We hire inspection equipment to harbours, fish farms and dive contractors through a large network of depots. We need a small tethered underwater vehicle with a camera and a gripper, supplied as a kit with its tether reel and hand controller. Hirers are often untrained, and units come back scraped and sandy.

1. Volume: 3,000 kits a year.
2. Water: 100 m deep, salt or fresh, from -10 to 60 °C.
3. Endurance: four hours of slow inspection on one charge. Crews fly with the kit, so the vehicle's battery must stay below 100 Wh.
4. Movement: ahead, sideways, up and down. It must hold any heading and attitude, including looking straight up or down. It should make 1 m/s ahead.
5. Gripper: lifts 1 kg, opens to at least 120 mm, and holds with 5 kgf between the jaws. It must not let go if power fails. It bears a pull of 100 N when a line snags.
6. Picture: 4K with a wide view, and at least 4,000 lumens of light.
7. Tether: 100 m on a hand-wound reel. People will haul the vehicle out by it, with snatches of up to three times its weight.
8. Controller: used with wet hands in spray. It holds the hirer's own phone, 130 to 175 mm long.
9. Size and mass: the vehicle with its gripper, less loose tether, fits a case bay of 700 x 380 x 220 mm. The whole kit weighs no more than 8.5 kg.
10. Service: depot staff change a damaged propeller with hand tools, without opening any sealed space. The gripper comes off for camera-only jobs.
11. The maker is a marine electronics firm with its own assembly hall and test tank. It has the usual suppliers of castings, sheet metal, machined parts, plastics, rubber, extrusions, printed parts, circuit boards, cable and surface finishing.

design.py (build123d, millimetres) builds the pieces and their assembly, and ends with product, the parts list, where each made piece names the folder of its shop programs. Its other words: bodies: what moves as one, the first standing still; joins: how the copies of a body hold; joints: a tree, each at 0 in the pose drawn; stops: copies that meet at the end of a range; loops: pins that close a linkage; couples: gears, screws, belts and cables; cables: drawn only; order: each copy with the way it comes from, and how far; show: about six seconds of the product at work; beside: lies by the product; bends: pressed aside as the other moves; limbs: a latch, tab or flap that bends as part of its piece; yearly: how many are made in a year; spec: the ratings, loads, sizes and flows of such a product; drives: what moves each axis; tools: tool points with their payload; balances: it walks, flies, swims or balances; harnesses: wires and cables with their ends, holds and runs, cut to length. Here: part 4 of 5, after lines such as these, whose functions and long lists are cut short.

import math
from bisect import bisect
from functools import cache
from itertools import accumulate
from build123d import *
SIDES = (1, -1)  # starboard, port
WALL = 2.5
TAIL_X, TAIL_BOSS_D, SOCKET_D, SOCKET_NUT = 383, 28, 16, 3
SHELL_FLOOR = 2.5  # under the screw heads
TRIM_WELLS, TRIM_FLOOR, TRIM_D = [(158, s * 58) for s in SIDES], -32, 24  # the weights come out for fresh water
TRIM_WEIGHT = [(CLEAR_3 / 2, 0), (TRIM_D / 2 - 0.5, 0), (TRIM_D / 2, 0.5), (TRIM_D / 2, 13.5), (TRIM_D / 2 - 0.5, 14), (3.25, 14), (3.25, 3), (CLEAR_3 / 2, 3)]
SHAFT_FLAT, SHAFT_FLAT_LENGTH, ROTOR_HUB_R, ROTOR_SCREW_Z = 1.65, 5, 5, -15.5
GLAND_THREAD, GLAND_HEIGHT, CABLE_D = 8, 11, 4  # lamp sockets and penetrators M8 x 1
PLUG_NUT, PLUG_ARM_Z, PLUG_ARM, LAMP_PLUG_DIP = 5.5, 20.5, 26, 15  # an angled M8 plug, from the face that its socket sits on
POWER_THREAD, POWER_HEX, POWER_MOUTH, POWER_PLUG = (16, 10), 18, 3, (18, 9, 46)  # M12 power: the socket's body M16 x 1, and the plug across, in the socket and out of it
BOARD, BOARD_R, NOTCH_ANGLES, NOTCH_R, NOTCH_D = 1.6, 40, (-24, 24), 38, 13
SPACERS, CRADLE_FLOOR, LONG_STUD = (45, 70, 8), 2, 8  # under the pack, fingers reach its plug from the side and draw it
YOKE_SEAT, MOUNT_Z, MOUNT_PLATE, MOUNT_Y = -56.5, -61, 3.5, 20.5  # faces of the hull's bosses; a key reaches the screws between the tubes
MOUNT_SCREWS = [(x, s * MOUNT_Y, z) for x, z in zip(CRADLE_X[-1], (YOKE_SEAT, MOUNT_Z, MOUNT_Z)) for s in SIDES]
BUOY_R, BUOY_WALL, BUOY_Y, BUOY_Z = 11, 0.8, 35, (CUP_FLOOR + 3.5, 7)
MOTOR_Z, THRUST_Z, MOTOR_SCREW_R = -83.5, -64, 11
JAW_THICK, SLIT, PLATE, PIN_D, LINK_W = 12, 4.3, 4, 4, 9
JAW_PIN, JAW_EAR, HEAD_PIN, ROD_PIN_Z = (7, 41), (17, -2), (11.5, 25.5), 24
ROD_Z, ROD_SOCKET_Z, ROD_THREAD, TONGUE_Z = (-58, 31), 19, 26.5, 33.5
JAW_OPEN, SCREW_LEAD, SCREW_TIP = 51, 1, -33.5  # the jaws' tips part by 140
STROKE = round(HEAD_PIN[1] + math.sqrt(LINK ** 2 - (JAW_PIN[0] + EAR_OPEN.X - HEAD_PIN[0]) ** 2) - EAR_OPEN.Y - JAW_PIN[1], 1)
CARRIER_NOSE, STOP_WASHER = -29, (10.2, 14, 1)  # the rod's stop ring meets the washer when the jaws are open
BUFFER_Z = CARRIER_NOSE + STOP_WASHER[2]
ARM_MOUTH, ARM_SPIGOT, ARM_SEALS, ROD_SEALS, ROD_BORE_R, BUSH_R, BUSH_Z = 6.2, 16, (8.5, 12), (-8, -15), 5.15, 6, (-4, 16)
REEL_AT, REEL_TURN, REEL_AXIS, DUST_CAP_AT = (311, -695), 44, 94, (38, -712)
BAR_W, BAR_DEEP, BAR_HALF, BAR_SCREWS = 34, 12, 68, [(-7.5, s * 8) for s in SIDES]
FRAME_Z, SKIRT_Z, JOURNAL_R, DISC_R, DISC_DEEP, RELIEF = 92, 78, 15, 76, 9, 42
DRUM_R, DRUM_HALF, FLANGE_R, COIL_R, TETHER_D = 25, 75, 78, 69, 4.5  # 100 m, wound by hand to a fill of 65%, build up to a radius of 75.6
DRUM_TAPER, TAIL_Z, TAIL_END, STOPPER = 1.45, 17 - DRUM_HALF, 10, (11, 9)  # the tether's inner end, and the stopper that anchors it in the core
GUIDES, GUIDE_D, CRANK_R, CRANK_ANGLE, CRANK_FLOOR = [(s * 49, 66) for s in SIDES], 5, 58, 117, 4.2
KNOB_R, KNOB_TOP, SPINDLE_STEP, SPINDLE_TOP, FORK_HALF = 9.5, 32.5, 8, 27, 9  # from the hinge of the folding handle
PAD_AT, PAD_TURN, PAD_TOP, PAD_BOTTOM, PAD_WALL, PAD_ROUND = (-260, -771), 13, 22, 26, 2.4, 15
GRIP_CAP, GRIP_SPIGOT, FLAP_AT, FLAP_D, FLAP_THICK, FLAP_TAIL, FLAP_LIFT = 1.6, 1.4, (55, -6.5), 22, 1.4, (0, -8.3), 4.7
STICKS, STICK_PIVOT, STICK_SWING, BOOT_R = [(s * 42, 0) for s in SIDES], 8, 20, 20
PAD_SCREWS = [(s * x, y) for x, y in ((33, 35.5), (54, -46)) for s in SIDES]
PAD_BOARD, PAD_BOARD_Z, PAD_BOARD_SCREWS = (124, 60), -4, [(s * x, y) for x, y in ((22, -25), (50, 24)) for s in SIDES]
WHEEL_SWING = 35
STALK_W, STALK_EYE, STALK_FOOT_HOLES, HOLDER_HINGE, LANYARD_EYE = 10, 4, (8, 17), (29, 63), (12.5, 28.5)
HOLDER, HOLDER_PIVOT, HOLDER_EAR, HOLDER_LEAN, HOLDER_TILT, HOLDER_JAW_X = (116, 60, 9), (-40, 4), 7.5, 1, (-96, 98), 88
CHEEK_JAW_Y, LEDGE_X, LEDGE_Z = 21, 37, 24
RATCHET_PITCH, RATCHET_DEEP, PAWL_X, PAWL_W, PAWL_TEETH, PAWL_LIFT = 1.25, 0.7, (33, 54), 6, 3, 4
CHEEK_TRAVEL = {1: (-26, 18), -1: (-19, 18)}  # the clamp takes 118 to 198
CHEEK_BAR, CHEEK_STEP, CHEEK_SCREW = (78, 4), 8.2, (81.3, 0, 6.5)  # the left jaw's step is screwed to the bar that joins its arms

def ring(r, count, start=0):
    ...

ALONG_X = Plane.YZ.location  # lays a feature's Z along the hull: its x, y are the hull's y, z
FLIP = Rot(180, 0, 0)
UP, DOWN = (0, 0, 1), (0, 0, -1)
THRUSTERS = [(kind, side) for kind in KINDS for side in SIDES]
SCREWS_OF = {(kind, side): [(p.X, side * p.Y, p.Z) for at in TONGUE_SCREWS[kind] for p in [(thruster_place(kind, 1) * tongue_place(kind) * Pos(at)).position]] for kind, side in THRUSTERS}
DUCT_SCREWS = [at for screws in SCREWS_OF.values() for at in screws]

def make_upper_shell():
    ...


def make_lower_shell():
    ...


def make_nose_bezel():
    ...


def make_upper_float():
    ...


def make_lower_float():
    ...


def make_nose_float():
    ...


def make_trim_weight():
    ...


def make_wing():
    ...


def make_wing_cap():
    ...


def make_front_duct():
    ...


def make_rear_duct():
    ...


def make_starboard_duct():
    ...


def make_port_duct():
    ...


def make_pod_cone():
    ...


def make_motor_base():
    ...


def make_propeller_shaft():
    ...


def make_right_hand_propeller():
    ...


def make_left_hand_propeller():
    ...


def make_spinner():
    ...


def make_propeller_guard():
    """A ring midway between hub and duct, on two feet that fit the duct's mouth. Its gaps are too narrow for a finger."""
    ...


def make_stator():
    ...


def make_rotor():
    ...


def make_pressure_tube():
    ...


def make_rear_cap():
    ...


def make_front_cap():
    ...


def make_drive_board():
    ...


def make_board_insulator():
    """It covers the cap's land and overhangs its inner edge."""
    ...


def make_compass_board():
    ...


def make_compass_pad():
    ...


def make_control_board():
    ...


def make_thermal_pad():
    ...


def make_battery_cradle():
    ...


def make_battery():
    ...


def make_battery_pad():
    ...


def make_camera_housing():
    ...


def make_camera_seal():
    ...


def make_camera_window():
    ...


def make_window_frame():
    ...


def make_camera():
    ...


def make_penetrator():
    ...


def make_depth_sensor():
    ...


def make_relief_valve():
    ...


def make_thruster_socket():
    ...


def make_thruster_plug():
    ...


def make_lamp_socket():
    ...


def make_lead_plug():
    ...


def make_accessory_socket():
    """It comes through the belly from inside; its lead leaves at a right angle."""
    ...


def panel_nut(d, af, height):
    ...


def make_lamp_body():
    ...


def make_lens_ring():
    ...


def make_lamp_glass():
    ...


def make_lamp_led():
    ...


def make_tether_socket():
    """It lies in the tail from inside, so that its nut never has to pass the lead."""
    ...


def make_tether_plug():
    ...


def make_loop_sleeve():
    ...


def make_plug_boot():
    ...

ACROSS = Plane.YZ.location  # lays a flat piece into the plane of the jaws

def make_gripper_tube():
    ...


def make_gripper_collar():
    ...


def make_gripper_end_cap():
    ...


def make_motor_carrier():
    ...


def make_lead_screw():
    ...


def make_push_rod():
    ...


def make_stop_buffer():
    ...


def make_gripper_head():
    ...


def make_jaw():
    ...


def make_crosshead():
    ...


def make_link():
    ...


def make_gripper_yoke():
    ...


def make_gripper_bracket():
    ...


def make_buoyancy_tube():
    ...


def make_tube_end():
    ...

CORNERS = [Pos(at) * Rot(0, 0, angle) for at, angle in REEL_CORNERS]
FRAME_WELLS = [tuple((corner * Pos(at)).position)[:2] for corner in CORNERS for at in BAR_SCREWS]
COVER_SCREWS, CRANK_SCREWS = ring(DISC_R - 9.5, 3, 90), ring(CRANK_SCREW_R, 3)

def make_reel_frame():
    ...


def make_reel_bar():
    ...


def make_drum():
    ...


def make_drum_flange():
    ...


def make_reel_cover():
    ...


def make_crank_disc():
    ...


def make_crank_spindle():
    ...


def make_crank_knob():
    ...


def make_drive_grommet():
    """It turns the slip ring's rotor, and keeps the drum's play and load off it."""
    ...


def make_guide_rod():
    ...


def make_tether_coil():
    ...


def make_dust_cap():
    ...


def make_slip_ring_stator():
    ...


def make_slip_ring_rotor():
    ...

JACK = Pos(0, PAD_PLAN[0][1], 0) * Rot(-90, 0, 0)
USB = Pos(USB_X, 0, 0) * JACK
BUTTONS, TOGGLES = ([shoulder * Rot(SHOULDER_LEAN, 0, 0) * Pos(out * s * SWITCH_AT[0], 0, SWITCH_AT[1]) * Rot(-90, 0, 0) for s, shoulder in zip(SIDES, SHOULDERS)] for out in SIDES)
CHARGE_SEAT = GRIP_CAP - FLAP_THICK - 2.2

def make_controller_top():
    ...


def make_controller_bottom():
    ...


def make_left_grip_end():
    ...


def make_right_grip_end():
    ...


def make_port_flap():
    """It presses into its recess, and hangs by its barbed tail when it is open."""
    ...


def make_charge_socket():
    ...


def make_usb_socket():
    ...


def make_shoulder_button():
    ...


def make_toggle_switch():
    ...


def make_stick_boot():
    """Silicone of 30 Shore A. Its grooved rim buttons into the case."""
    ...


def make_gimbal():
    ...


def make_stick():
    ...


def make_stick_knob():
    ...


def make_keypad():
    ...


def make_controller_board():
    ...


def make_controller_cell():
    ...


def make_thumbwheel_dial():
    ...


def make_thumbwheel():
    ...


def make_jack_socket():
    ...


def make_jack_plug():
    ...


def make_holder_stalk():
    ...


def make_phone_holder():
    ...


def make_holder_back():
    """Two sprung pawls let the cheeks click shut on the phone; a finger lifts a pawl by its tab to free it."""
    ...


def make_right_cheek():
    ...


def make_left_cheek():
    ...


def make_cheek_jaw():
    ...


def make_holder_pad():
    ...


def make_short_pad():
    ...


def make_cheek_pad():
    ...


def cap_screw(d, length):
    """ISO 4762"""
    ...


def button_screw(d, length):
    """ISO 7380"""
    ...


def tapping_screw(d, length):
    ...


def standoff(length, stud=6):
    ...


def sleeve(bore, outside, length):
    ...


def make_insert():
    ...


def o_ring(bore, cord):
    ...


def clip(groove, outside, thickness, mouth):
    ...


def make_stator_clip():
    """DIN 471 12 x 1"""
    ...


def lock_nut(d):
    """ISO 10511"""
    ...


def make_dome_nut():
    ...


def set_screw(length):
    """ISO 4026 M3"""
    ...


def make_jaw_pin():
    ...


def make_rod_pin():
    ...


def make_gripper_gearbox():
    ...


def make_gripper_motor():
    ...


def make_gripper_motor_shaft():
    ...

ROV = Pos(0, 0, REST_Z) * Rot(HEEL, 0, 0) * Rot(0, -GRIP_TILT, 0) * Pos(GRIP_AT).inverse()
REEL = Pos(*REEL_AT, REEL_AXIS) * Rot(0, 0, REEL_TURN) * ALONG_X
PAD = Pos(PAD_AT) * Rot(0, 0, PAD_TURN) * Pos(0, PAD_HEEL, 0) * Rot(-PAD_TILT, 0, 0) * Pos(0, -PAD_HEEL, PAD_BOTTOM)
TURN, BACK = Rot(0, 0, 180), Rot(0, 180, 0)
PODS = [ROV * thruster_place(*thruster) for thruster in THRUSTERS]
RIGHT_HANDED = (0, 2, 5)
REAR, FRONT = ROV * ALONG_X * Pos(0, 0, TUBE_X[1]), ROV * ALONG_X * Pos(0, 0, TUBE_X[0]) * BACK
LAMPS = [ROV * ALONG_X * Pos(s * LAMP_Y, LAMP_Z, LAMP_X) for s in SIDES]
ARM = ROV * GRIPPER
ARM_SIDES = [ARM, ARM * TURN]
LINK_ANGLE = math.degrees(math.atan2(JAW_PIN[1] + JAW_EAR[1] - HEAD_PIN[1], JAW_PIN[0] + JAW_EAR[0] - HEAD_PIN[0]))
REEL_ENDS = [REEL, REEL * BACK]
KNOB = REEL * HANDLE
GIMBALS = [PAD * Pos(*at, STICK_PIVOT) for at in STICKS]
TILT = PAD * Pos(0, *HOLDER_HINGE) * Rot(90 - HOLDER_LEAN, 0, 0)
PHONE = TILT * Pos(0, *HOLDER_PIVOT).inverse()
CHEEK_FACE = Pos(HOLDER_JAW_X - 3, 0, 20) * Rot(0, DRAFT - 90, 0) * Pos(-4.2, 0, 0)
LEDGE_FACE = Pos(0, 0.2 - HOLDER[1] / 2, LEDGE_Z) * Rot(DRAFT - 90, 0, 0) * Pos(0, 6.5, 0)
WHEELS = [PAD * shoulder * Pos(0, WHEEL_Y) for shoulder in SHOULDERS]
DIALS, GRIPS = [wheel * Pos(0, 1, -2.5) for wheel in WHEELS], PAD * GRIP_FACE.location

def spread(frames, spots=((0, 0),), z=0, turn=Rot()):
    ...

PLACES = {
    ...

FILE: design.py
    "Stop washer": spread([ARM], z=CARRIER_NOSE), "Stop buffer": spread([ARM], z=BUFFER_Z),
    "Jaw": [side * ACROSS * Pos(JAW_PIN) for side in ARM_SIDES],
    "Link": [side * ACROSS * Pos(*HEAD_PIN, -PLATE / 2) * Rot(0, 0, LINK_ANGLE) for side in ARM_SIDES],
    "Pivot pin": spread([ARM * ACROSS], [(s * y, z) for y, z in (HEAD_PIN, JAW_PIN, (JAW_PIN[0] + JAW_EAR[0], JAW_PIN[1] + JAW_EAR[1])) for s in SIDES], JAW_THICK / 2),
    "Buoyancy tube": spread(ARM_SIDES, [(0, BUOY_Y)]),
    "Tube end": [*spread(ARM_SIDES, [(0, BUOY_Y)], BUOY_Z[1]), *spread(ARM_SIDES, [(0, BUOY_Y)], BUOY_Z[0], FLIP)],
    "Bracket screw": [ROV * Pos(x, y, z - MOUNT_PLATE) * FLIP for x, y, z in MOUNT_SCREWS],
    "Hull insert": [*[ROV * Pos(at) * FLIP for at in MOUNT_SCREWS], *spread([ROV], TRIM_WELLS, TRIM_FLOOR, FLIP)],
    "Trim weight": spread([ROV], TRIM_WELLS, TRIM_FLOOR, FLIP), "Trim screw": spread([ROV], TRIM_WELLS, TRIM_FLOOR - TRIM_WEIGHT[-1][1], FLIP),
    "Reel frame": REEL_ENDS,
    "Reel bar": [REEL * corner * Rot(0, 90, 0) for corner in CORNERS],
    "Bar screw": spread(REEL_ENDS, FRAME_WELLS, BAR_HALF + WALL),
    **{name: [REEL] for name in ("Drum", "Tether coil", "Crank disc")}, "Tether stopper": spread([REEL], [(TAIL_END + 2, 0)], TAIL_Z, ALONG_X),
    **{name: [REEL * BACK] for name in ("Drum flange", "Reel cover", "Slip ring stator", "Slip ring rotor", "Drive grommet")},
    "Cover screw": spread([REEL * BACK], COVER_SCREWS, FRAME_Z + WALL), "Crank screw": spread([REEL], CRANK_SCREWS, FRAME_Z + 0.8 + CRANK_FLOOR),
    "Dust cap": [Pos(*DUST_CAP_AT, 10.5) * Rot(0, 0, -15) * Rot(90, 0, 0)],
    "Crank spindle": [KNOB], "Crank knob": [KNOB], "Knob washer": spread([KNOB], z=SPINDLE_TOP), "Knob screw": spread([KNOB], z=SPINDLE_TOP + 1),
    "Handle bolt": spread([KNOB * Rot(-90, 0, 0)], z=FORK_HALF), "Handle lock nut": spread([KNOB * Rot(90, 0, 0)], z=FORK_HALF),
    "Guide rod": spread([REEL], GUIDES), "Dome nut": spread(REEL_ENDS, GUIDES, FRAME_Z),
    **{name: [PAD] for name in ("Controller top", "Controller bottom", "Keypad")},
    "Left grip end": [GRIPS], "Right grip end": [GRIPS], "Port flap": spread([GRIPS], [FLAP_AT], GRIP_CAP - FLAP_THICK),
    "Charge socket": spread([GRIPS], [FLAP_AT], CHARGE_SEAT), "Charge socket nut": spread([GRIPS], [FLAP_AT], CHARGE_SEAT - 2, FLIP), "USB socket": [PAD * USB],
    "Shoulder button": [PAD * place for place in BUTTONS], **{name: [PAD * place for place in TOGGLES] for name in ("Toggle switch", "Toggle nut")},
    "Controller board": spread([PAD], z=PAD_BOARD_Z), "Controller cell": spread([PAD], [(0, 4.5)], PAD_WALL - PAD_BOTTOM),
    "Gimbal": GIMBALS, "Stick": GIMBALS, "Stick knob": spread(GIMBALS, z=19), "Stick boot": spread([PAD], STICKS, PAD_TOP),
    "Thumbwheel": WHEELS, "Thumbwheel dial": DIALS, "Jack socket": [PAD * JACK], "Jack plug": [PAD * JACK],
    "Case screw": [*spread([PAD], PAD_BOARD_SCREWS, PAD_BOARD_Z + BOARD), *spread([PAD], PAD_SCREWS, -SHELL_FLOOR, FLIP)],
    "Stalk screw": spread([PAD], [(0, y) for y in STALK_FOOT_HOLES], 13, FLIP), "Holder stalk": spread([PAD * ALONG_X], z=-STALK_W / 2),
    "Hinge bolt": spread([TILT * Rot(0, 90, 0)], z=HOLDER_EAR), "Hinge lock nut": spread([TILT * Rot(0, -90, 0)], z=HOLDER_EAR),
    "Phone holder": [PHONE], "Holder back": [PHONE], "Right cheek": [PHONE], "Left cheek": [PHONE * TURN], "Holder pad": spread([PHONE], z=HOLDER[2]),
    "Cheek jaw": [PHONE * TURN], "Cheek screw": [PHONE * TURN * Pos(CHEEK_SCREW)], "Cheek pad": [PHONE * TURN * CHEEK_FACE],
    "Short pad": [*spread([PHONE * CHEEK_FACE], ring(CHEEK_JAW_Y, 2, 90)), *spread([PHONE * LEDGE_FACE], ring(LEDGE_X, 2), turn=Rot(0, 0, -90))],
}


def copies(name, piece):
    return [place * piece for place in PLACES[name]]


if __name__ == "__main__":
    assembly = Compound(children=[
        *copies("Lower shell", make_lower_shell()),  # Lower shell
        *copies("Upper shell", make_upper_shell()),  # Upper shell
        *copies("Nose bezel", make_nose_bezel()),  # Nose bezel
        *copies("Wing", make_wing()),  # Wing
        *copies("Wing cap", make_wing_cap()),  # Wing cap
        *copies("Upper float", make_upper_float()),  # Upper float
        *copies("Lower float", make_lower_float()),  # Lower float
        *copies("Nose float", make_nose_float()),  # Nose float
        *copies("Hull insert", make_insert()),  # Hull insert
        *copies("Trim weight", make_trim_weight()),  # Trim weight
        *copies("Trim screw", cap_screw(3, 8)),  # Trim screw
        *copies("Shell screw", tapping_screw(2.9, 9.5)),  # Shell screw
        *copies("Bezel screw", tapping_screw(2.9, 9.5)),  # Bezel screw
        *copies("Duct screw", tapping_screw(2.9, 13)),  # Duct screw
        *copies("Keel screw", button_screw(4, 10)),  # Keel screw
        *copies("Wing bolt", cap_screw(4, 16)),  # Wing bolt
        *copies("Wing lock nut", lock_nut(4)),  # Wing lock nut
        *copies("Front duct", make_front_duct()),  # Front duct
        *copies("Starboard duct", make_starboard_duct()),  # Starboard duct
        *copies("Port duct", make_port_duct()),  # Port duct
        *copies("Rear duct", make_rear_duct()),  # Rear duct
        *copies("Pod cone", make_pod_cone()),  # Pod cone
        *copies("Motor base", make_motor_base()),  # Motor base
        *copies("Propeller shaft", make_propeller_shaft()),  # Propeller shaft
        *copies("Right-hand propeller", make_right_hand_propeller()),  # Right-hand propeller
        *copies("Left-hand propeller", make_left_hand_propeller()),  # Left-hand propeller
        *copies("Propeller guard", make_propeller_guard()),  # Propeller guard
        *copies("Guard screw", tapping_screw(2.9, 9.5)),  # Guard screw
        *copies("Spinner", make_spinner()),  # Spinner
        *copies("Stator", make_stator()),  # Stator
        *copies("Rotor", make_rotor()),  # Rotor
        *copies("Rotor screw", set_screw(3)),  # Rotor screw
        *copies("Motor bearing outer ring", sleeve(6, 9, 4)),  # Motor bearing outer ring
        *copies("Motor bearing inner ring", sleeve(4, 5.6, 4)),  # Motor bearing inner ring
        *copies("Shaft clip", clip(3.2, 7, 0.6, 2.7)),  # Shaft clip
        *copies("Stator clip", make_stator_clip()),  # Stator clip
        *copies("Base screw", tapping_screw(2.2, 13)),  # Base screw
        *copies("Strut screw", tapping_screw(2.2, 9.5)),  # Strut screw
        *copies("Spinner screw", cap_screw(2, 8)),  # Spinner screw
        *copies("Pressure tube", make_pressure_tube()),  # Pressure tube
        *copies("Rear cap", make_rear_cap()),  # Rear cap
        *copies("Front cap", make_front_cap()),  # Front cap
        *copies("Cap O-ring", o_ring(81.5, 2)),  # Cap O-ring
        *copies("Cap screw", cap_screw(3, 14)),  # Cap screw
        *copies("Penetrator", make_penetrator()),  # Penetrator
        *copies("Thruster socket", make_thruster_socket()),  # Thruster socket
        *copies("Thruster plug", make_thruster_plug()),  # Thruster plug
        *copies("Lamp socket", make_lamp_socket()),  # Lamp socket
        *copies("Lead plug", make_lead_plug()),  # Lead plug
        *copies("Accessory socket", make_accessory_socket()),  # Accessory socket
        *copies("Accessory nut", panel_nut(8, 11, 2)),  # Accessory nut
        *copies("Depth sensor", make_depth_sensor()),  # Depth sensor
        *copies("Relief valve", make_relief_valve()),  # Relief valve
        *copies("Thermal pad", make_thermal_pad()),  # Thermal pad
        *copies("Board insulator", make_board_insulator()),  # Board insulator
        *copies("Drive board", make_drive_board()),  # Drive board
        *copies("Control board", make_control_board()),  # Control board
        *copies("Compass board", make_compass_board()),  # Compass board
        *copies("Compass pad", make_compass_pad()),  # Compass pad
        *copies("Drive standoff", standoff(SPACERS[0], LONG_STUD)),  # Drive standoff
        *copies("Battery standoff", standoff(SPACERS[1])),  # Battery standoff
        *copies("Short standoff", standoff(SPACERS[2])),  # Short standoff
        *copies("Board screw", button_screw(3, 6)),  # Board screw
        *copies("Battery cradle", make_battery_cradle()),  # Battery cradle
        *copies("Battery pad", make_battery_pad()),  # Battery pad
        *copies("Battery", make_battery()),  # Battery
        *copies("Camera", make_camera()),  # Camera
        *copies("Camera housing", make_camera_housing()),  # Camera housing
        *copies("Window frame", make_window_frame()),  # Window frame
        *copies("Camera O-ring", make_camera_seal()),  # Camera O-ring
        *copies("Camera window", make_camera_window()),  # Camera window
        *copies("Housing screw", cap_screw(3, 10)),  # Housing screw
        *copies("Frame screw", tapping_screw(2.2, 6.5)),  # Frame screw
        *copies("Lamp body", make_lamp_body()),  # Lamp body
        *copies("Lens ring", make_lens_ring()),  # Lens ring
        *copies("Lamp LED", make_lamp_led()),  # Lamp LED
        *copies("Lamp glass", make_lamp_glass()),  # Lamp glass
        *copies("Lamp O-ring", o_ring(26, 1.5)),  # Lamp O-ring
        *copies("Lamp screw", tapping_screw(2.9, 9.5)),  # Lamp screw
        *copies("Tether socket", make_tether_socket()),  # Tether socket
        *copies("Socket nut", panel_nut(SOCKET_D, 20, SOCKET_NUT)),  # Socket nut
        *copies("Tether plug", make_tether_plug()),  # Tether plug
        *copies("Plug boot", make_plug_boot()),  # Plug boot
        *copies("Loop sleeve", make_loop_sleeve()),  # Loop sleeve
        *copies("Gripper tube", make_gripper_tube()),  # Gripper tube
        *copies("Gripper collar", make_gripper_collar()),  # Gripper collar
        *copies("Gripper end cap", make_gripper_end_cap()),  # Gripper end cap
        *copies("Gripper head", make_gripper_head()),  # Gripper head
        *copies("Motor carrier", make_motor_carrier()),  # Motor carrier
        *copies("Lead screw", make_lead_screw()),  # Lead screw
        *copies("Push rod", make_push_rod()),  # Push rod
        *copies("Gripper gearbox", make_gripper_gearbox()),  # Gripper gearbox
        *copies("Gripper motor", make_gripper_motor()),  # Gripper motor
        *copies("Gripper motor shaft", make_gripper_motor_shaft()),  # Gripper motor shaft
        *copies("Thrust bearing shaft washer", sleeve(6, 13.8, 3.6)),  # Thrust bearing shaft washer
        *copies("Thrust bearing housing washer", sleeve(6.2, 14, 1.4)),  # Thrust bearing housing washer
        *copies("Rod bush", sleeve(10.08, 2 * BUSH_R, BUSH_Z[1] - BUSH_Z[0])),  # Rod bush
        *copies("Tube O-ring", o_ring(28, 1.5)),  # Tube O-ring
        *copies("Rod O-ring", o_ring(9.5, 1.5)),  # Rod O-ring
        *copies("Tube screw", button_screw(3, 6)),  # Tube screw
        *copies("Arm screw", button_screw(3, 10)),  # Arm screw
        *copies("Motor screw", cap_screw(3, 14)),  # Motor screw
        *copies("Head screw", cap_screw(3, 14)),  # Head screw
        *copies("Set screw", set_screw(4)),  # Set screw
        *copies("Crosshead", make_crosshead()),  # Crosshead
        *copies("Link", make_link()),  # Link
        *copies("Jaw", make_jaw()),  # Jaw
        *copies("Rod pin", make_rod_pin()),  # Rod pin
        *copies("Stop ring", clip(9, 11.2, 0.7, 8.2)),  # Stop ring
        *copies("Stop washer", sleeve(*STOP_WASHER)),  # Stop washer
        *copies("Stop buffer", make_stop_buffer()),  # Stop buffer
        *copies("Thrust washer", sleeve(6.2, 11, 1)),  # Thrust washer
        *copies("Pivot pin", make_jaw_pin()),  # Pivot pin
        *copies("Buoyancy tube", make_buoyancy_tube()),  # Buoyancy tube
        *copies("Tube end", make_tube_end()),  # Tube end
        *copies("Gripper yoke", make_gripper_yoke()),  # Gripper yoke
        *copies("Gripper bracket", make_gripper_bracket()),  # Gripper bracket
        *copies("Bracket screw", cap_screw(3, 10)),  # Bracket screw
        *copies("Reel frame", make_reel_frame()),  # Reel frame
        *copies("Reel bar", make_reel_bar()),  # Reel bar
        *copies("Bar screw", tapping_screw(2.9, 9.5)),  # Bar screw
        *copies("Drum", make_drum()),  # Drum
        *copies("Drum flange", make_drum_flange()),  # Drum flange
        *copies("Reel cover", make_reel_cover()),  # Reel cover
        *copies("Crank disc", make_crank_disc()),  # Crank disc
        *copies("Crank knob", make_crank_knob()),  # Crank knob
        *copies("Cover screw", tapping_screw(2.9, 9.5)),  # Cover screw
        *copies("Crank screw", tapping_screw(2.9, 13)),  # Crank screw
        *copies("Crank spindle", make_crank_spindle()),  # Crank spindle
        *copies("Handle bolt", button_screw(4, 25)),  # Handle bolt
        *copies("Handle lock nut", lock_nut(4)),  # Handle lock nut
        *copies("Knob screw", button_screw(4, 8)),  # Knob screw
        *copies("Knob washer", sleeve(4.3, 12, 1)),  # Knob washer
        *copies("Drive grommet", make_drive_grommet()),  # Drive grommet
        *copies("Guide rod", make_guide_rod()),  # Guide rod
        *copies("Dome nut", make_dome_nut()),  # Dome nut
        *copies("Tether coil", make_tether_coil()),  # Tether coil
        *copies("Tether stopper", sleeve(TETHER_D, *STOPPER)),  # Tether stopper
        *copies("Dust cap", make_dust_cap()),  # Dust cap
        *copies("Slip ring stator", make_slip_ring_stator()),  # Slip ring stator
        *copies("Slip ring rotor", make_slip_ring_rotor()),  # Slip ring rotor
        *copies("Controller bottom", make_controller_bottom()),  # Controller bottom
        *copies("Controller top", make_controller_top()),  # Controller top
        *copies("Left grip end", make_left_grip_end()),  # Left grip end
        *copies("Right grip end", make_right_grip_end()),  # Right grip end
        *copies("Port flap", make_port_flap()),  # Port flap
        *copies("Charge socket", make_charge_socket()),  # Charge socket
        *copies("Charge socket nut", panel_nut(8, 10, 2)),  # Charge socket nut
        *copies("USB socket", make_usb_socket()),  # USB socket
        *copies("Shoulder button", make_shoulder_button()),  # Shoulder button
        *copies("Toggle switch", make_toggle_switch()),  # Toggle switch
        *copies("Toggle nut", panel_nut(5, 7, 1.5)),  # Toggle nut
        *copies("Keypad", make_keypad()),  # Keypad
        *copies("Stick boot", make_stick_boot()),  # Stick boot
        *copies("Stick knob", make_stick_knob()),  # Stick knob
        *copies("Controller board", make_controller_board()),  # Controller board
        *copies("Gimbal", make_gimbal()),  # Gimbal
        *copies("Stick", make_stick()),  # Stick
        *copies("Controller cell", make_controller_cell()),  # Controller cell
        *copies("Thumbwheel", make_thumbwheel()),  # Thumbwheel
        *copies("Thumbwheel dial", make_thumbwheel_dial()),  # Thumbwheel dial
        *copies("Jack socket", make_jack_socket()),  # Jack socket
        *copies("Jack plug", make_jack_plug()),  # Jack plug
        *copies("Case screw", tapping_screw(2.9, 9.5)),  # Case screw
        *copies("Holder stalk", make_holder_stalk()),  # Holder stalk
        *copies("Stalk screw", cap_screw(3, 14)),  # Stalk screw
        *copies("Phone holder", make_phone_holder()),  # Phone holder
        *copies("Holder back", make_holder_back()),  # Holder back
        *copies("Right cheek", make_right_cheek()),  # Right cheek
        *copies("Left cheek", make_left_cheek()),  # Left cheek
        *copies("Hinge bolt", cap_screw(3, 20)),  # Hinge bolt
        *copies("Hinge lock nut", lock_nut(3)),  # Hinge lock nut
        *copies("Holder pad", make_holder_pad()),  # Holder pad
        *copies("Cheek jaw", make_cheek_jaw()),  # Cheek jaw
        *copies("Cheek screw", tapping_screw(2.2, 6.5)),  # Cheek screw
        *copies("Cheek pad", make_cheek_pad()),  # Cheek pad
        *copies("Short pad", make_short_pad()),  # Short pad
    ])


# ================================================================ pieces
HULL_GREY, TETHER_YELLOW, ALUMINIUM, STAINLESS = "#8b8794 paint", "#cbe22c plastic", "aluminium 6061-T6", "stainless steel 316"


def made(folder, material, finish, **more):
    return {"folder": folder, "material": material, "finish": finish, **more}


def unit(name, material, finish, grams, **more):
    return {"bought": name, "material": material, "finish": finish, "grams": grams, **more}


def a4(name):
    return {"bought": name, "material": STAINLESS, "finish": "stainless steel"}


def fkm(name):
    return {"bought": name, "material": "rubber FKM", "finish": "black rubber"}


def thread(male, d, pitch, z0, z1, at=(0, 0)):
    return {"male": male, "d": d, "pitch": pitch, "from": [*at, z0], "to": [*at, z1]}


def bought_standoff(length, stud=6):
    return unit(f"hexagon standoff M3 x {length}, male-female", "aluminium", "aluminium", round(0.07 * length, 1), threads=[thread(True, 3, 0.5, 0, -stud), thread(False, 3, 0.5, length, length - 6)])


PORT_THREAD = [thread(True, 8, 1, 0, -GLAND_THREAD)]
THRUSTER_MOTOR = "frameless brushless outrunner motor 2212, 500 KV, 12 V, 5 A, potted for use under water"
GEAR_MOTOR_NAME = "planetary gear motor 28 mm, 12 V, 220 rpm, 0.2 N m, stainless output shaft"
THRUST_BEARING = "stainless thrust ball bearing SF6-14M, 6 x 14 x 5, 1.9 kN static"
TETHER_PLUG = "watertight cable plug M14, 4 pins, 6 A"
SLIP_RING = "capsule slip ring 22 mm, 2 ways, 2 A, with strain relief"
GIMBAL = "two-axis Hall joystick gimbal, spring centred, board mount"
THUMBWHEEL = "spring-centred thumbwheel potentiometer 10k"
PIECES = {
    "Lower shell": made("lower_shell", "PC-ABS", HULL_GREY),
    "Upper shell": made("upper_shell", "PC-ABS", HULL_GREY),
    "Nose bezel": made("nose_bezel", "PC-ABS", HULL_GREY),
    "Wing": made("wing", "PC-ABS", HULL_GREY),
    "Wing cap": made("wing_cap", "PC-ABS", HULL_GREY),
    "Upper float": made("upper_float", "foam", "dark grey plastic"),
    "Lower float": made("lower_float", "foam", "dark grey plastic"),
    "Nose float": made("nose_float", "foam", "dark grey plastic"),
    "Hull insert": a4("INSERT M3x6"),
    "Trim weight": made("trim_weight", STAINLESS, "stainless steel"),
    "Trim screw": a4("ISO4762 M3x8"),
    "Shell screw": a4("TAPPING 2.9x9.5"),
    "Bezel screw": a4("TAPPING 2.9x9.5"),
    "Duct screw": a4("TAPPING 2.9x13"),
    "Keel screw": a4("ISO7380 M4x10"),
    "Wing bolt": a4("ISO4762 M4x16"),
    "Wing lock nut": a4("ISO10511 M4"),
    "Front duct": made("front_duct", "PC-ABS", HULL_GREY),
    "Starboard duct": made("starboard_duct", "PC-ABS", HULL_GREY),
    "Port duct": made("port_duct", "PC-ABS", HULL_GREY),
    "Rear duct": made("rear_duct", "PC-ABS", HULL_GREY),
    "Pod cone": made("pod_cone", "PBT-GF30", "black plastic"),
    "Motor base": made("motor_base", ALUMINIUM, "black anodised"),
    "Propeller shaft": made("propeller_shaft", STAINLESS, "stainless steel"),
    "Right-hand propeller": made("right_hand_propeller", "PBT-GF30", "black plastic"),
    "Left-hand propeller": made("left_hand_propeller", "PBT-GF30", "black plastic"),
    "Propeller guard": made("propeller_guard", "PBT-GF30", "black plastic"),
    "Guard screw": a4("TAPPING 2.9x9.5"),
    "Spinner": made("spinner", "PBT-GF30", "black plastic"),
    "Stator": unit(THRUSTER_MOTOR, "steel, copper and epoxy", "copper", 30),
    "Rotor": unit(THRUSTER_MOTOR, "stainless steel and coated magnets", "stainless steel", 25, threads=[{"male": False, "d": 3, "pitch": 0.5, "from": [ROTOR_HUB_R, 0, ROTOR_SCREW_Z], "to": [SHAFT_FLAT, 0, ROTOR_SCREW_Z]}]),
    "Rotor screw": a4("ISO4026 M3x3"),
    "Motor bearing outer ring": a4("BEARING 684"),
    "Motor bearing inner ring": a4("BEARING 684"),
    "Shaft clip": a4("DIN6799 3.2"),
    "Stator clip": unit("shaft circlip DIN 471 12 x 1, groove 11.5 x 1.1", STAINLESS, "stainless steel", 0.5, flexible=True),
    "Base screw": a4("TAPPING 2.2x13"),
    "Strut screw": a4("TAPPING 2.2x9.5"),
    "Spinner screw": a4("ISO4762 M2x8"),
    "Pressure tube": made("pressure_tube", ALUMINIUM, "black anodised"),
    "Rear cap": made("rear_cap", ALUMINIUM, "black anodised"),
    "Front cap": made("front_cap", ALUMINIUM, "black anodised"),
    "Cap O-ring": fkm("ORING 81.5x2"),
    "Cap screw": a4("ISO4762 M3x14"),
    "Penetrator": unit("potted cable gland M8 x 1 with O-ring, for 4 mm cable, 30 bar", ALUMINIUM, "black anodised", 3, threads=PORT_THREAD),
    "Thruster socket": unit("watertight bulkhead socket M12 power, body M16 x 1 with O-ring, 3 pins, keyed, 12 A, 30 bar, with potted tails", "aluminium and PA6", "black anodised", 6,
                            threads=[thread(True, POWER_THREAD[0], 1, 0, -POWER_THREAD[1]), thread(False, 12, 1, POWER_MOUTH, POWER_MOUTH - POWER_PLUG[1])]),
    "Thruster plug": unit("watertight moulded cable plug M12 power, 3 pins, keyed, 12 A, 30 bar", "TPU and aluminium", "black plastic", 15, threads=[thread(True, 12, 1, 0, -POWER_PLUG[1])]),
    "Lamp socket": unit("watertight bulkhead socket M8 x 1 with O-ring, 3 pins, positionable key, 4 A, 30 bar, with potted tails", ALUMINIUM, "black anodised", 3, threads=PORT_THREAD + [thread(True, 8, 1, 5, GLAND_HEIGHT)]),
    "Lead plug": unit("watertight moulded cable plug M8, angled, 3 pins, keyed, 4 A, 30 bar", "TPU and aluminium", "black plastic", 4.5, threads=[thread(False, 8, 1, PLUG_NUT, GLAND_HEIGHT)]),
    "Accessory socket": unit("watertight angled panel socket M8 x 1, 3 pins, keyed, 4 A, 30 bar, with moulded lead", "TPU and aluminium", "black plastic", 3.5, threads=[thread(True, 8, 1, 0, GLAND_HEIGHT)]),
    "Accessory nut": unit("panel nut M8 x 1", ALUMINIUM, "black anodised", 0.3, threads=[thread(False, 8, 1, 0, 2)]),
    "Depth sensor": unit("pressure and temperature sensor MS5837-30BA in a sealed M8 x 1 body, with lead", STAINLESS, "stainless steel", 8, threads=PORT_THREAD),
    "Relief valve": unit("pressure relief valve M8 x 1 with O-ring and vacuum test port, opens outward at 0.5 bar, 30 bar", ALUMINIUM, "black anodised", 3, threads=PORT_THREAD),
    "Thermal pad": made("thermal_pad", "silicone", "grey rubber"),
    "Board insulator": made("board_insulator", "PET", "white plastic"),
    "Drive board": made("drive_board", "FR4", "black plastic"),
    "Control board": made("control_board", "FR4", "black plastic"),
    "Compass board": made("compass_board", "FR4", "black plastic"),
    "Compass pad": made("compass_pad", "foam", "black rubber"),
    "Drive standoff": bought_standoff(SPACERS[0], LONG_STUD),
    "Battery standoff": bought_standoff(SPACERS[1]),
    "Short standoff": bought_standoff(SPACERS[2]),
    "Board screw": a4("ISO7380 M3x6"),
    "Battery cradle": made("battery_cradle", "PC-ABS V0", "black plastic"),
    "Battery pad": made("battery_pad", "foam", "black rubber"),

    "Battery": unit("lithium-ion battery pack 3S3P 18650, 10.8 V, 9 Ah, 97.2 Wh, 40 A, with protection board, balancer and thermistor", "lithium-ion cells", "blue plastic", 480),
    "Camera": unit("4K network camera module with 128 GB recorder, 1/2.3 inch, 166 degree lens, 5 V 3 W", "aluminium and glass", "black plastic", 35),
    "Camera housing": made("camera_housing", "PBT-GF30", "black plastic"),
    "Window frame": made("window_frame", "PBT-GF30", "black plastic"),
    "Camera O-ring": unit("O-ring 42 x 1.5, laid in an oval groove", "rubber FKM", "black rubber", 0.5),
    "Camera window": unit("toughened glass window 59 x 34 x 5", "glass", "clear", 23),
    "Housing screw": a4("ISO4762 M3x10"),
    "Frame screw": a4("TAPPING 2.2x6.5"),
    "Lamp body": made("lamp_body", ALUMINIUM, "anodised aluminium", threads=[thread(False, 28, 1, 0, 4.5)]),
    "Lens ring": made("lens_ring", ALUMINIUM, "anodised aluminium", threads=[thread(True, 28, 1, 0, 4)]),
    "Lamp LED": unit("COB LED 9 V 15 W, 2400 lm, 5500 K, with reflector and leads", "aluminium", "white plastic", 5),
    "Lamp glass": unit("toughened glass disc 26.6 x 4, edge polished", "glass", "clear", 5.5),
    "Lamp O-ring": fkm("ORING 26x1.5"),
    "Lamp screw": a4("TAPPING 2.9x9.5"),
    "Tether socket": unit("watertight rear-mounted socket M14, 4 pins, 6 A, flange with two flats, with potted lead", STAINLESS, "stainless steel", 29,
                          threads=[thread(True, 14, 1, SOCKET_NUT, SOCKET_NUT + 9), thread(True, SOCKET_D, 1, -2, SOCKET_NUT)]),
    "Socket nut": unit("thin lock nut M16 x 1", STAINLESS, "stainless steel", 3.5, threads=[thread(False, SOCKET_D, 1, 0, SOCKET_NUT)]),
    "Tether plug": unit(TETHER_PLUG, STAINLESS, "stainless steel", 20, threads=[thread(False, 14, 1, 2.5, 11)]),
    "Plug boot": unit(TETHER_PLUG, "TPU", "black plastic", 5),
    "Loop sleeve": unit("twin cable sleeve with crimped stopper, for 4.5 mm cable", "aluminium", "black anodised", 4),
    "Gripper tube": made("gripper_tube", ALUMINIUM, "black anodised"),
    "Gripper collar": made("gripper_collar", ALUMINIUM, "anodised aluminium", threads=[thread(False, 16, 1, -36, -28)]),
    "Gripper end cap": made("gripper_end_cap", ALUMINIUM, "black anodised"),
    "Gripper head": made("gripper_head", ALUMINIUM, "black anodised"),
    "Motor carrier": made("motor_carrier", ALUMINIUM, "aluminium", threads=[thread(True, 16, 1, -34, CARRIER_NOSE)]),
    "Lead screw": made("lead_screw", "phosphor bronze", "bronze", threads=[thread(True, 6, SCREW_LEAD, -57, SCREW_TIP)]),
    "Push rod": made("push_rod", STAINLESS, "stainless steel", threads=[thread(False, 6, SCREW_LEAD, ROD_Z[0], ROD_Z[0] + ROD_THREAD)]),
    "Gripper gearbox": unit(GEAR_MOTOR_NAME, "steel and zinc", "steel", 70.2, threads=[thread(False, 3, 0.5, 0, -5, at) for at in ring(MOTOR_SCREW_R, 4, 45)]),
    "Gripper motor": unit(GEAR_MOTOR_NAME, "zinc steel", "grey zinc steel", 85),
    "Gripper motor shaft": unit(GEAR_MOTOR_NAME, "stainless steel 303", "stainless steel", 5.3),
    "Thrust bearing shaft washer": unit(THRUST_BEARING, "stainless steel 420", "stainless steel", 2.2),
    "Thrust bearing housing washer": unit(THRUST_BEARING, "stainless steel 420", "stainless steel", 1.3),
    "Rod bush": unit("polymer plain bearing 10 x 12 x 20", "acetal (POM)", "grey plastic", 1),
    "Tube O-ring": fkm("ORING 28x1.5"),
    "Rod O-ring": fkm("ORING 9.5x1.5"),
    "Tube screw": a4("ISO7380 M3x6"),
    "Arm screw": a4("ISO7380 M3x10"),
    "Motor screw": a4("ISO4762 M3x14"),
    "Head screw": a4("ISO4762 M3x14"),
    "Set screw": a4("ISO4026 M3x4"),
    "Crosshead": made("crosshead", STAINLESS, "black paint"),
    "Link": made("link", ALUMINIUM, "black anodised"),
    "Jaw": made("jaw", "PBT-GF30", "black plastic"),
    "Rod pin": unit("coiled spring pin ISO 8750, 3 x 10", STAINLESS, "stainless steel", 0.4),
    "Stop ring": unit("crescent retaining ring for a 10 mm shaft", STAINLESS, "stainless steel", 0.15),
    "Stop washer": unit("shim washer 10 x 14 x 1", STAINLESS, "stainless steel", 0.6),
    "Stop buffer": made("stop_buffer", "TPU", "black plastic"),
    "Thrust washer": unit("PTFE-faced thrust washer 6.2 x 11 x 1", "steel, bronze and PTFE", "steel", 0.45),
    "Pivot pin": unit("round-head pin 4 x 12, knurled for 3 under the head", STAINLESS, "stainless steel", 1.5),
    "Buoyancy tube": made("buoyancy_tube", ALUMINIUM, "black anodised"),
    "Tube end": made("tube_end", "PC-ABS", "black plastic"),
    "Gripper yoke": made("gripper_yoke", "PBT-GF30", "black plastic"),
    "Gripper bracket": made("gripper_bracket", "PBT-GF30", "black plastic"),
    "Bracket screw": a4("ISO4762 M3x10"),
    "Reel frame": made("reel_frame", "PC-ABS", "black plastic"),
    "Reel bar": made("reel_bar", "PC-ABS", "black plastic"),
    "Bar screw": a4("TAPPING 2.9x9.5"),
    "Drum": made("drum", "ASA", "black plastic"),
    "Drum flange": made("drum_flange", "ASA", "black plastic"),
    "Reel cover": made("reel_cover", "ASA", "black plastic"),
    "Crank disc": made("crank_disc", "ASA", "black plastic"),
    "Crank knob": made("crank_knob", "PA6", "black plastic"),
    "Cover screw": a4("TAPPING 2.9x9.5"),
    "Crank screw": a4("TAPPING 2.9x13"),
    "Crank spindle": made("crank_spindle", ALUMINIUM, "black anodised"),
    "Handle bolt": a4("ISO7380 M4x25"),
    "Handle lock nut": a4("ISO10511 M4"),
    "Knob screw": a4("ISO7380 M4x8"),
    "Knob washer": unit("large washer ISO 7093, 4.3 x 12 x 1", STAINLESS, "stainless steel", 0.8),
    "Drive grommet": unit("rubber grommet 8 x 12, for a 2.5 mm wall", "rubber EPDM", "black rubber", 0.6),
    "Guide rod": made("guide_rod", STAINLESS, "stainless steel"),
    "Dome nut": a4("DIN1587 M4"),
    "Tether coil": unit("neutrally buoyant tether cable 4.5 mm, one twisted pair, aramid, 100 kgf, the 85 m that are wound on", "polyurethane", TETHER_YELLOW, 1385),
    "Tether stopper": unit("stop sleeve for 4.5 mm cable, crimped onto jacket and aramid", "aluminium", "aluminium", 1.9),
    "Dust cap": unit("rubber dust cap for an M14 plug, with strap", "rubber EPDM", "black rubber", 6),
    "Slip ring stator": unit(SLIP_RING, "plastic", "black plastic", 14),
    "Slip ring rotor": unit(SLIP_RING, "plastic", "black plastic", 4),
    "Controller bottom": made("controller_bottom", "ASA", "white plastic"),
    "Controller top": made("controller_top", "ASA", "white plastic"),
    "Left grip end": made("left_grip_end", "ASA", "#c9ccd2 plastic"),
    "Right grip end": made("right_grip_end", "ASA", "white plastic"),
    "Port flap": made("port_flap", "rubber EPDM", "#c9ccd2 rubber"),
    "Charge socket": {"bought": "JACK 5.5x2.1"},
    "Charge socket nut": unit("panel nut M8 x 1", "brass", "steel", 0.6, threads=[thread(False, 8, 1, 0, 2)]),
    "USB socket": unit("moulded mini USB socket with lead", "plastic and steel", "steel", 2),
    "Shoulder button": unit("snap-in push button 7 mm, momentary, with leads", "plastic", "aluminium", 1.5),
    "Toggle switch": unit("sub-miniature toggle switch, on-off-on, M5 bush, with leads", "plastic and brass", "chrome", 2, threads=[thread(True, 5, 0.5, -PAD_WALL, 3)]),
    "Toggle nut": unit("panel nut M5 x 0.5", "brass", "chrome", 0.3, threads=[thread(False, 5, 0.5, 0, 1.5)]),
    "Keypad": made("keypad", "TPU", "#c9ccd2 rubber"),
    "Stick boot": made("stick_boot", "silicone", "black rubber"),
    "Stick knob": made("stick_knob", ALUMINIUM, "anodised aluminium"),
    "Controller board": made("controller_board", "FR4", "green plastic"),
    "Gimbal": unit(GIMBAL, "plastic", "black plastic", 14),
    "Stick": unit(GIMBAL, STAINLESS, "stainless steel", 4, threads=[thread(True, 3, 0.5, 18, 24)]),
    "Controller cell": unit("lithium polymer pouch cell 105080, 3.7 V, 5000 mAh, with protection board and thermistor", "lithium polymer", "aluminium", 85),
    "Thumbwheel": unit(THUMBWHEEL, "plastic", "grey plastic", 1.5),
    "Thumbwheel dial": unit(THUMBWHEEL, "plastic", "grey plastic", 2),
    "Jack socket": unit("jack socket 3.5 mm, 4 poles, shouldered round body", "plastic", "black plastic", 2),
    "Jack plug": unit("moulded jack plug 3.5 mm, 4 poles", "plastic", "black plastic", 4),
    "Case screw": a4("TAPPING 2.9x9.5"),
    "Holder stalk": made("holder_stalk", ALUMINIUM, "anodised aluminium"),
    "Stalk screw": a4("ISO4762 M3x14"),
    "Phone holder": made("phone_holder", "ASA", "white plastic"),
    "Holder back": made("holder_back", "ASA", "white plastic"),
    "Right cheek": made("right_cheek", "ASA", "white plastic"),
    "Left cheek": made("left_cheek", "ASA", "white plastic"),
    "Cheek jaw": made("cheek_jaw", "ASA", "white plastic"),
    "Cheek screw": a4("TAPPING 2.2x6.5"),
    "Hinge bolt": a4("ISO4762 M3x20"),
    "Hinge lock nut": a4("ISO10511 M3"),
    "Holder pad": made("holder_pad", "rubber EPDM", "black rubber"),
    "Cheek pad": made("cheek_pad", "rubber EPDM", "black rubber"),
    "Short pad": made("short_pad", "rubber EPDM", "black rubber"),
}


# ================================================================ motion and order of assembly
def point(frame, x=0, y=0, z=0):
    return [round(v, 3) for v in (frame * Pos(x, y, z)).position]


def way(frame, x=0, y=0, z=1):
    return [round(v, 6) for v in ((frame * Pos(x, y, z)).position - frame.position).normalized()]


def named(name, *numbers):
    return [f"{name}-{k}" for k in numbers or range(1, len(PLACES[name]) + 1)]


def put(name, *numbers, along=UP, travel=30, also=()):
    """A step that brings copies in along a direction of their own frame."""
    return {"put": [*named(name, *numbers), *also], "from": way(PLACES[name][numbers[0] - 1 if numbers else 0], *along), "travel": travel}


def group(name, steps, frame, along, travel):
    return [{"group": name, "steps": steps}, {"put": [f"@{name}"], "from": way(frame, *along), "travel": travel}]


def hull_path(what, *moves):
    """A step that brings copies or a group into the hull; the moves (how far, which way) lead from its place outward."""
    return {"put": what, "path": [[v * far for v in way(ROV, *to)] for far, to in moves]}


def nth(count, n):
    """The numbers of the nth set of that many copies."""
    return range(count * (n - 1) + 1, count * n + 1)


POD_NAMES = [f"{kind} {'starboard' if side > 0 else 'port'}" for kind, side in THRUSTERS]
DUCTS = [*named("Front duct"), "Starboard duct-1", "Port duct-1", *named("Rear duct")]
PROPELLERS = [("Right-hand propeller" if k in RIGHT_HANDED else "Left-hand propeller", k // 2 + 1) for k in range(6)]


def thruster_steps(n):
    kind, side = THRUSTERS[n - 1]
    pod = [put("Motor base", n), *[put("Motor bearing outer ring", k, along=d, also=named("Motor bearing inner ring", k)) for k, d in zip(nth(2, n), (DOWN, UP))],
           put("Propeller shaft", n, along=DOWN, travel=40), put("Shaft clip", n, along=(-1, 0, 0)), put("Pod cone", n), put("Base screw", *nth(2, n)),
           put("Stator", n, along=DOWN, travel=55), put("Stator clip", n, along=DOWN, travel=40), put("Rotor", n, along=DOWN, travel=50), put("Rotor screw", n), put(*PROPELLERS[n - 1], along=DOWN, travel=50)]
    late = [put("Strut screw", nth(3, n)[0])] if kind == "middle" else []  # its head stands over the edge of the shell's notch
    hung = [{"put": [DUCTS[n - 1]], "from": way(PODS[n - 1], *DOWN), "travel": 70}, put("Strut screw", *nth(3, n)[len(late):])]
    guard = [put("Propeller guard", n, along=DOWN), *[put("Guard screw", k) for k in nth(2, n)]]
    steps = [*pod[:-1], *hung, pod[-1], *guard, put("Spinner", n, along=DOWN), put("Spinner screw", n)]
    name, moves = f"{POD_NAMES[n - 1]} thruster", [(8, DOWN), (2, (0, side, 0)), (3.8, DOWN), (130, (0, side, 0))] if kind == "middle" else [(130, UP)]  # a middle duct's ears pass under the shell's rim
    return [{"group": name, "steps": steps}, hull_path([f"@{name}"], *moves), put("Duct screw", *[DUCT_SCREWS.index(at) + 1 for at in SCREWS_OF[kind, side]]), *late]


FRONT_STEPS = [put("Front cap"), put("Cap O-ring", 4, along=DOWN), put("Cap O-ring", 3, along=DOWN), put("Lamp socket"), put("Depth sensor"), put("Relief valve"),
               put("Short standoff", 5, 6), put("Camera"), put("Board screw", 5, 6), put("Compass pad"), put("Compass board"),
               put("Camera O-ring", 1, travel=55), put("Camera housing", travel=55), put("Housing screw"),
               put("Camera O-ring", 2), put("Camera window"), put("Window frame"), put("Frame screw")]
HOUSING_STEPS = [put("Rear cap"), put("Cap O-ring", 2, along=DOWN), put("Cap O-ring", 1, along=DOWN), put("Penetrator", 1, 2), put("Thruster socket"), put("Thermal pad"), put("Board insulator"), put("Drive board"),
                 put("Drive standoff"), put("Battery cradle", 1), put("Battery standoff"), put("Battery", travel=80), put("Battery pad", along=DOWN), put("Battery cradle", 2, along=DOWN),
                 put("Short standoff", *nth(4, 1)), put("Control board"), put("Board screw", *nth(4, 1)), put("Pressure tube", along=DOWN, travel=180), put("Cap screw", *nth(6, 1)),
                 *group("camera head", FRONT_STEPS, FRONT, UP, 40), put("Cap screw", *nth(6, 2))]
NOSE_STEPS = [put("Nose bezel"), *[step for n in (1, 2) for step in group(f"lamp {n}", [
    put("Lamp body", n), put("Penetrator", 2 + n), *[put(name, n, along=DOWN) for name in ("Lamp LED", "Lamp O-ring", "Lamp glass", "Lens ring")]], LAMPS[0], UP, 40)], put("Lamp screw")]
TOP_STEPS = [put("Upper shell"), put("Wing"), put("Wing lock nut", travel=50), put("Wing bolt"), put("Wing cap"), put("Upper float", along=DOWN, travel=60),
             *thruster_steps(3), *thruster_steps(4)]
DRIVE_STEPS = [put("Gripper gearbox", also=["Gripper motor-1", "Gripper motor shaft-1"]), put("Thrust washer"), put("Lead screw"), put("Set screw"),
               put("Thrust bearing shaft washer", also=["Thrust bearing housing washer-1"]), put("Motor carrier", travel=60), put("Motor screw", travel=60),
               *group("rod", [put("Push rod"), put("Stop ring", along=(-1, 0, 0))], ARM, UP, 40), put("Stop washer", travel=70), put("Stop buffer", travel=70),
               *group("collar", [put("Gripper collar"), put("Rod O-ring", 2), put("Rod O-ring", 1), put("Rod bush"), *[put("Tube O-ring", k, along=DOWN) for k in (1, 2)]], ARM, UP, 80),
               put("Gripper head", travel=45), put("Head screw", travel=40), put("Crosshead"), put("Rod pin"),
               put("Link", 1, along=(1, 0, 0)), put("Link", 2, along=(1, 0, 0)), put("Pivot pin", 1, 2), put("Jaw", 1, along=(1, 0, 0)), put("Jaw", 2, along=(1, 0, 0)), put("Pivot pin", 3, 4, 5, 6)]
CRADLE_STEPS = [put("Gripper bracket"), *[step for k in (1, 2) for step in group(f"buoyancy tube {k}", [put("Buoyancy tube", k), put("Tube end", k), put("Tube end", k + 2)], ARM, UP, 50)],
                put("Gripper yoke", travel=160)]
GRIPPER_STEPS = [put("Gripper tube"), *group("end cap", [put("Gripper end cap"), put("Tube O-ring", 3), put("Tube O-ring", 4), put("Penetrator", 5)], ARM, DOWN, 60),
                 *group("gripper drive", DRIVE_STEPS, ARM, UP, 170), put("Tube screw", 1), put("Tube screw", 2), *group("gripper cradle", CRADLE_STEPS, ARM, DOWN, 270), put("Arm screw", 1), put("Arm screw", 2)]
REEL_STEPS = [put("Reel frame", 1), *[put("Reel bar", k) for k in (1, 2, 3)], put("Bar screw", *nth(6, 1)),
              *group("drum", [put("Drum"), put("Tether stopper", along=(0, -1, 0)), put("Drum flange"), {"put": ["Tether coil-1"], "in_place": "wound"}, put("Drive grommet", travel=40)], REEL, DOWN, 190),
              put("Guide rod", along=DOWN), put("Reel frame", 2), put("Bar screw", *nth(6, 2)), put("Dome nut", 1, 2), put("Dome nut", 3, 4),
              put("Slip ring stator", also=["Slip ring rotor-1"], travel=40), put("Reel cover", travel=40), put("Cover screw"),
              put("Crank disc"), put("Crank screw"), put("Crank spindle"), put("Handle bolt"), put("Handle lock nut"), put("Crank knob"), put("Knob washer"), put("Knob screw")]
CLAMP_STEPS = [put("Phone holder"), *[put(name, along=DOWN) for name in ("Right cheek", "Left cheek", "Holder back")],
               put("Holder pad"), put("Cheek jaw"), put("Cheek screw"), put("Cheek pad"), put("Short pad", 1, 2), put("Short pad", 3, 4), put("Hinge lock nut", along=(-1, 0, 0))]
CONTROLLER_STEPS = [put("Controller bottom"), put("Controller cell"), put("Controller board"), put("Case screw", *nth(4, 1)), *[put("Gimbal", k, also=named("Stick", k)) for k in (1, 2)],
                    *[put("Thumbwheel", k, also=named("Thumbwheel dial", k)) for k in (1, 2)], put("Jack socket", along=(0, -1, 0)), put("USB socket", along=(0, -1, 0)),
                    *group("controller lid", [put("Controller top"), put("Keypad", along=DOWN), put("Holder stalk", along=(0, 1, 0)), put("Stalk screw"),
                                              *[step for k in (1, 2) for step in (put("Toggle switch", k, along=DOWN, travel=16), put("Toggle nut", k), put("Shoulder button", k))]], PAD, UP, 50),
                    put("Case screw", *nth(4, 2), travel=40), put("Left grip end"),
                    *group("charge port", [put("Right grip end"), put("Charge socket"), put("Charge socket nut"), put("Port flap")], GRIPS, UP, 30), put("Stick boot"), put("Stick knob"),
                    *group("phone clamp", CLAMP_STEPS, PHONE, (0, 1, 0), 30), put("Hinge bolt"), put("Jack plug")]
ORDER = [put("Lower shell"), put("Hull insert"), put("Lower float", travel=70), put("Nose float", travel=70),
         *group("pressure housing", HOUSING_STEPS, ROV, UP, 110), put("Tether socket", along=(0, 1, 0)), put("Accessory socket", along=DOWN), put("Accessory nut"), put("Keel screw"),
         *[step for n in (1, 2, 5, 6) for step in thruster_steps(n)],
         *[hull_path(named("Thruster plug", n), (10, (1, 0, 0)), (8, (0, -side, 0)), (70, UP)) for n, side in zip((5, 6), SIDES)], put("Thruster plug", 1, 2, travel=10),
         {"group": "nose", "steps": NOSE_STEPS}, hull_path(["@nose"], (8, (-1, 0, 0)), (4, UP), (90, (-1, 0, 0))), put("Bezel screw"), hull_path(named("Lead plug", 1, 2), (7, (-1, 0, 0)), (50, UP)),
         *group("gripper", GRIPPER_STEPS, ROV, DOWN, 60), put("Bracket screw"), put("Lead plug", 3),
         put("Thruster plug", 3, 4, travel=10), *group("top", TOP_STEPS, ROV, UP, 100), put("Shell screw", travel=45), put("Socket nut"), put("Trim weight"), put("Trim screw"),
         put("Tether plug", also=["Plug boot-1"]), put("Loop sleeve"), *REEL_STEPS, *CONTROLLER_STEPS, put("Dust cap", along=(0, 1, 0))]

BODIES = {
    "hull": [],  # it also takes the reel's frame and the controller's case, which only cables join to the vehicle
    **{f"{name} propeller": [f"Rotor-{n}", f"Rotor screw-{n}", f"Propeller shaft-{n}", f"Shaft clip-{n}", f"Spinner-{n}", f"Spinner screw-{n}", *named(*PROPELLERS[n - 1]),
                             *named("Motor bearing inner ring", *nth(2, n))] for n, name in enumerate(POD_NAMES, 1)},
    "lead screw": ["Gripper motor shaft-1", "Lead screw-1", "Set screw-1", "Thrust bearing shaft washer-1"],
    "push rod": ["Push rod-1", "Crosshead-1", "Rod pin-1", "Stop ring-1"],
    "starboard jaw": ["Jaw-1", *named("Pivot pin", 3, 5)], "port jaw": ["Jaw-2", *named("Pivot pin", 4, 6)],
    "starboard link": ["Link-1"], "port link": ["Link-2"],
    "drum": ["Drum-1", "Drum flange-1", "Tether coil-1", "Tether stopper-1", "Slip ring rotor-1", "Drive grommet-1", "Crank disc-1", "Handle bolt-1", "Handle lock nut-1", *named("Crank screw")],
    "crank handle": ["Crank spindle-1", "Knob washer-1", "Knob screw-1"],
    "crank knob": ["Crank knob-1"],
    "right stick": ["Stick-1", "Stick knob-1"], "left stick": ["Stick-2", "Stick knob-2"], "right dial": ["Thumbwheel dial-1"], "left dial": ["Thumbwheel dial-2"],
    "phone holder": ["Phone holder-1", "Holder back-1", "Holder pad-1", "Hinge bolt-1", "Hinge lock nut-1", *named("Short pad", 3, 4)],
    "right cheek": ["Right cheek-1", *named("Short pad", 1, 2)], "left cheek": ["Left cheek-1", "Cheek jaw-1", "Cheek screw-1", "Cheek pad-1"], "port flap": ["Port flap-1"],
}
# Glue is epoxy on floats and tubes, heat-conducting adhesive under the LEDs, and their own backing on pads and film. Threads in metal take thread lock.
# The lead screw, its thrust bearing and its thrust washer run in grease.
JOINS = [
    ["Upper float-1", "Upper shell-1", "glue"], ["Lower float-1", "Lower shell-1", "glue"], ["Nose float-1", "Lower shell-1", "glue"],
    ["Battery pad-1", "Battery cradle-2", "glue"], ["Wing cap-1", "Wing-1", "glue"], ["Thermal pad-1", "Rear cap-1", "glue"], ["Board insulator-1", "Rear cap-1", "glue"],
    ["Compass pad-1", "Camera-1", "glue"], ["Compass board-1", "Compass pad-1", "glue"],
    *[[insert, "Lower shell-1", "press"] for insert in named("Hull insert")],
    *[join for n in nth(6, 1) for join in ([f"Stator clip-{n}", f"Motor base-{n}", "snap"], [f"Shaft clip-{n}", f"Propeller shaft-{n}", "snap"],
                                           *[[f"Motor bearing outer ring-{k}", f"Motor base-{n}", "press"] for k in nth(2, n)])],
    *[[f"Lamp LED-{k}", f"Lamp body-{k}", "glue"] for k in (1, 2)],
    ["Rod bush-1", "Gripper collar-1", "press"], ["Stop ring-1", "Push rod-1", "snap"], ["Rod pin-1", "Push rod-1", "press"],
    *[[f"Pivot pin-{k}", eye, "press"] for k, eye in enumerate(["Gripper head-1"] * 2 + named("Jaw") * 2, 1)],
    *[[tube, "Gripper bracket-1", "glue"] for tube in named("Buoyancy tube")],
    *[[end, tube, "glue"] for end, tube in zip(named("Tube end"), named("Buoyancy tube") * 2)],
    ["Drum flange-1", "Drum-1", "glue"], ["Tether coil-1", "Drum-1", "linked"], ["Tether stopper-1", "Tether coil-1", "crimp"], ["Slip ring stator-1", "Reel cover-1", "glue"],
    ["Drive grommet-1", "Drum flange-1", "snap"], ["Slip ring rotor-1", "Drive grommet-1", "press"],
    *[[piece, "Controller bottom-1", "glue"] for piece in ("Controller cell-1", "Left grip end-1", "Right grip end-1")],
    *[[piece, "Controller top-1", "snap"] for piece in named("Shoulder button") + named("Stick boot")], ["Keypad-1", "Controller top-1", "glue"],
    *[[piece, "Phone holder-1", "glue"] for piece in ("Holder back-1", "Holder pad-1", *named("Short pad", 3, 4))],
    *[[piece, "Right cheek-1", "glue"] for piece in named("Short pad", 1, 2)], ["Cheek pad-1", "Cheek jaw-1", "glue"],
    *[[gimbal, "Controller board-1", "solder"] for gimbal in named("Gimbal")], ["Jack plug-1", "Jack socket-1", "press"],
]
JAW_SIDES = list(zip(("starboard", "port"), ARM_SIDES))
JOINTS = [
    *[{"name": f"{name} propeller", "type": "hinge", "on": "hull", "moves": f"{name} propeller", "at": point(pod), "axis": way(pod)} for name, pod in zip(POD_NAMES, PODS)],
    {"name": "lead screw", "type": "hinge", "on": "hull", "moves": "lead screw", "at": point(ARM, z=THRUST_Z), "axis": way(ARM, *DOWN), "range": [0, 360 * STROKE / SCREW_LEAD]},
    {"name": "grip", "type": "slide", "on": "hull", "moves": "push rod", "at": point(ARM), "axis": way(ARM), "range": [0, STROKE]},
    *[{"name": f"{name} jaw", "type": "hinge", "on": "push rod", "moves": f"{name} jaw", "at": point(side, 0, *JAW_PIN), "axis": way(side, -1, 0, 0)} for name, side in JAW_SIDES],
    *[{"name": f"{name} link", "type": "hinge", "on": "hull", "moves": f"{name} link", "at": point(side, 0, *HEAD_PIN), "axis": way(side, 1, 0, 0)} for name, side in JAW_SIDES],
    {"name": "reel", "type": "hinge", "on": "hull", "moves": "drum", "at": point(REEL), "axis": way(REEL), "holds_by": "hand"},
    {"name": "handle fold", "type": "hinge", "on": "drum", "moves": "crank handle", "at": point(KNOB), "axis": way(KNOB, 0, -1, 0), "range": [0, 90], "holds_by": ["Crank disc-1", "Crank spindle-1"]},
    {"name": "crank knob", "type": "hinge", "on": "crank handle", "moves": "crank knob", "at": point(KNOB), "axis": way(KNOB)},
    *[{"name": name, "type": "ball", "on": "hull", "moves": name, "at": point(gimbal), "axis": way(gimbal), "holds_by": [f"Gimbal-{k}", f"Stick-{k}"],
       "range": [-STICK_SWING, STICK_SWING]} for k, (name, gimbal) in enumerate(zip(("right stick", "left stick"), GIMBALS), 1)],  # two crossed hinges, with no turn about the stick
    *[{"name": name, "type": "hinge", "on": "hull", "moves": name, "at": point(dial), "axis": way(dial), "holds_by": [f"Thumbwheel-{k}", f"Thumbwheel dial-{k}"],
       "range": [-WHEEL_SWING, WHEEL_SWING]} for k, (name, dial) in enumerate(zip(("right dial", "left dial"), DIALS), 1)],
    {"name": "port flap", "type": "turn-slide", "on": "hull", "moves": "port flap", "at": point(PLACES["Port flap"][0], *FLAP_TAIL), "axis": way(GRIPS),
     "range": {"slide": [0, FLAP_LIFT], "turn": [0, 180]}, "after": {"port flap.slide": FLAP_LIFT}, "holds_by": ["Port flap-1", "Right grip end-1"]},
    {"name": "holder tilt", "type": "hinge", "on": "hull", "moves": "phone holder", "at": point(TILT), "axis": way(TILT, 1, 0, 0), "range": list(HOLDER_TILT), "holds_by": ["Phone holder-1", "Holder stalk-1"]},
    *[{"name": name, "type": "slide", "on": "phone holder", "moves": name, "at": point(PHONE, side * HOLDER[0] / 2), "axis": way(PHONE, side, 0, 0), "range": list(CHEEK_TRAVEL[side]),
       "after": {f"{name} pawl": PAWL_LIFT}, "holds_by": ["Holder back-1", f"{name.capitalize()}-1"]} for name, side in zip(("right cheek", "left cheek"), SIDES)],
]


def thrust(front, middle, rear):
    """Turns of the propellers, port against starboard; more turns drive the vehicle down or ahead."""
    return {f"{name} propeller": 360 * turns * (-1 if k in RIGHT_HANDED else 1) for k, (name, turns) in enumerate(zip(POD_NAMES, (front, front, middle, middle, rear, rear)))}


# ================================================================ wiring
# VBAT: the pack's 9 to 12.6 V through an XT60 plug, a 40 A fuse and a shunt on the drive board. Six thrusters at their rating, lamps, gripper and electronics together take 36 A.
# The firmware, no part of this design, reads the shunt, holds the mean draw to 30 A, and lamps and thrusters to a fifth when no water cools them.
# It reads the pack's thermistor through a converter on the drive board, and from 45 C lowers the draw that it allows, to 10 A at 55 C; the cells bear 60.
# VCTRL: the control board's branch, behind a 5 A fuse. Each lamp has a 2 A fuse, the gripper one of 3 A.
# +5V, 2 A (camera, modem) and +3V3, 0.6 A (controller, motion and depth sensors) are made on the control board. 3.3 V on the tether's pair starts them, and the controller then holds them on.
# Thrusters 1 to 6: drivers U1 to U6 of the drive board, 8 A peak, each with its own speed, direction and data line, an MR30 plug on the board, and a three-core lead with an M12 power plug. Gripper: bridge U7, limited to 1.6 A, through the accessory socket.
# Lamps: two 1.5 A drivers on the control board, and a lead with an M8 plug each. The hand controller's lock key raises DRVOFF, which cuts all six drivers.
LINK_SOCKETS, BATTERY_PLUG = [(0, 0), (0, 6.5)], (0, -8.7)
BATTERY_LOOP = [(-8, -8.7, 37), (-19, -7, 39), (-25, 3, 40), (-17, 14, 40.5)]  # slack to draw the plug with the pack in place
SOCKET_NETS, JACK_NETS = ["PAIR_A", "PAIR_B", "CHARGE", "GND"], ["PAIR_A", "PAIR_B"]
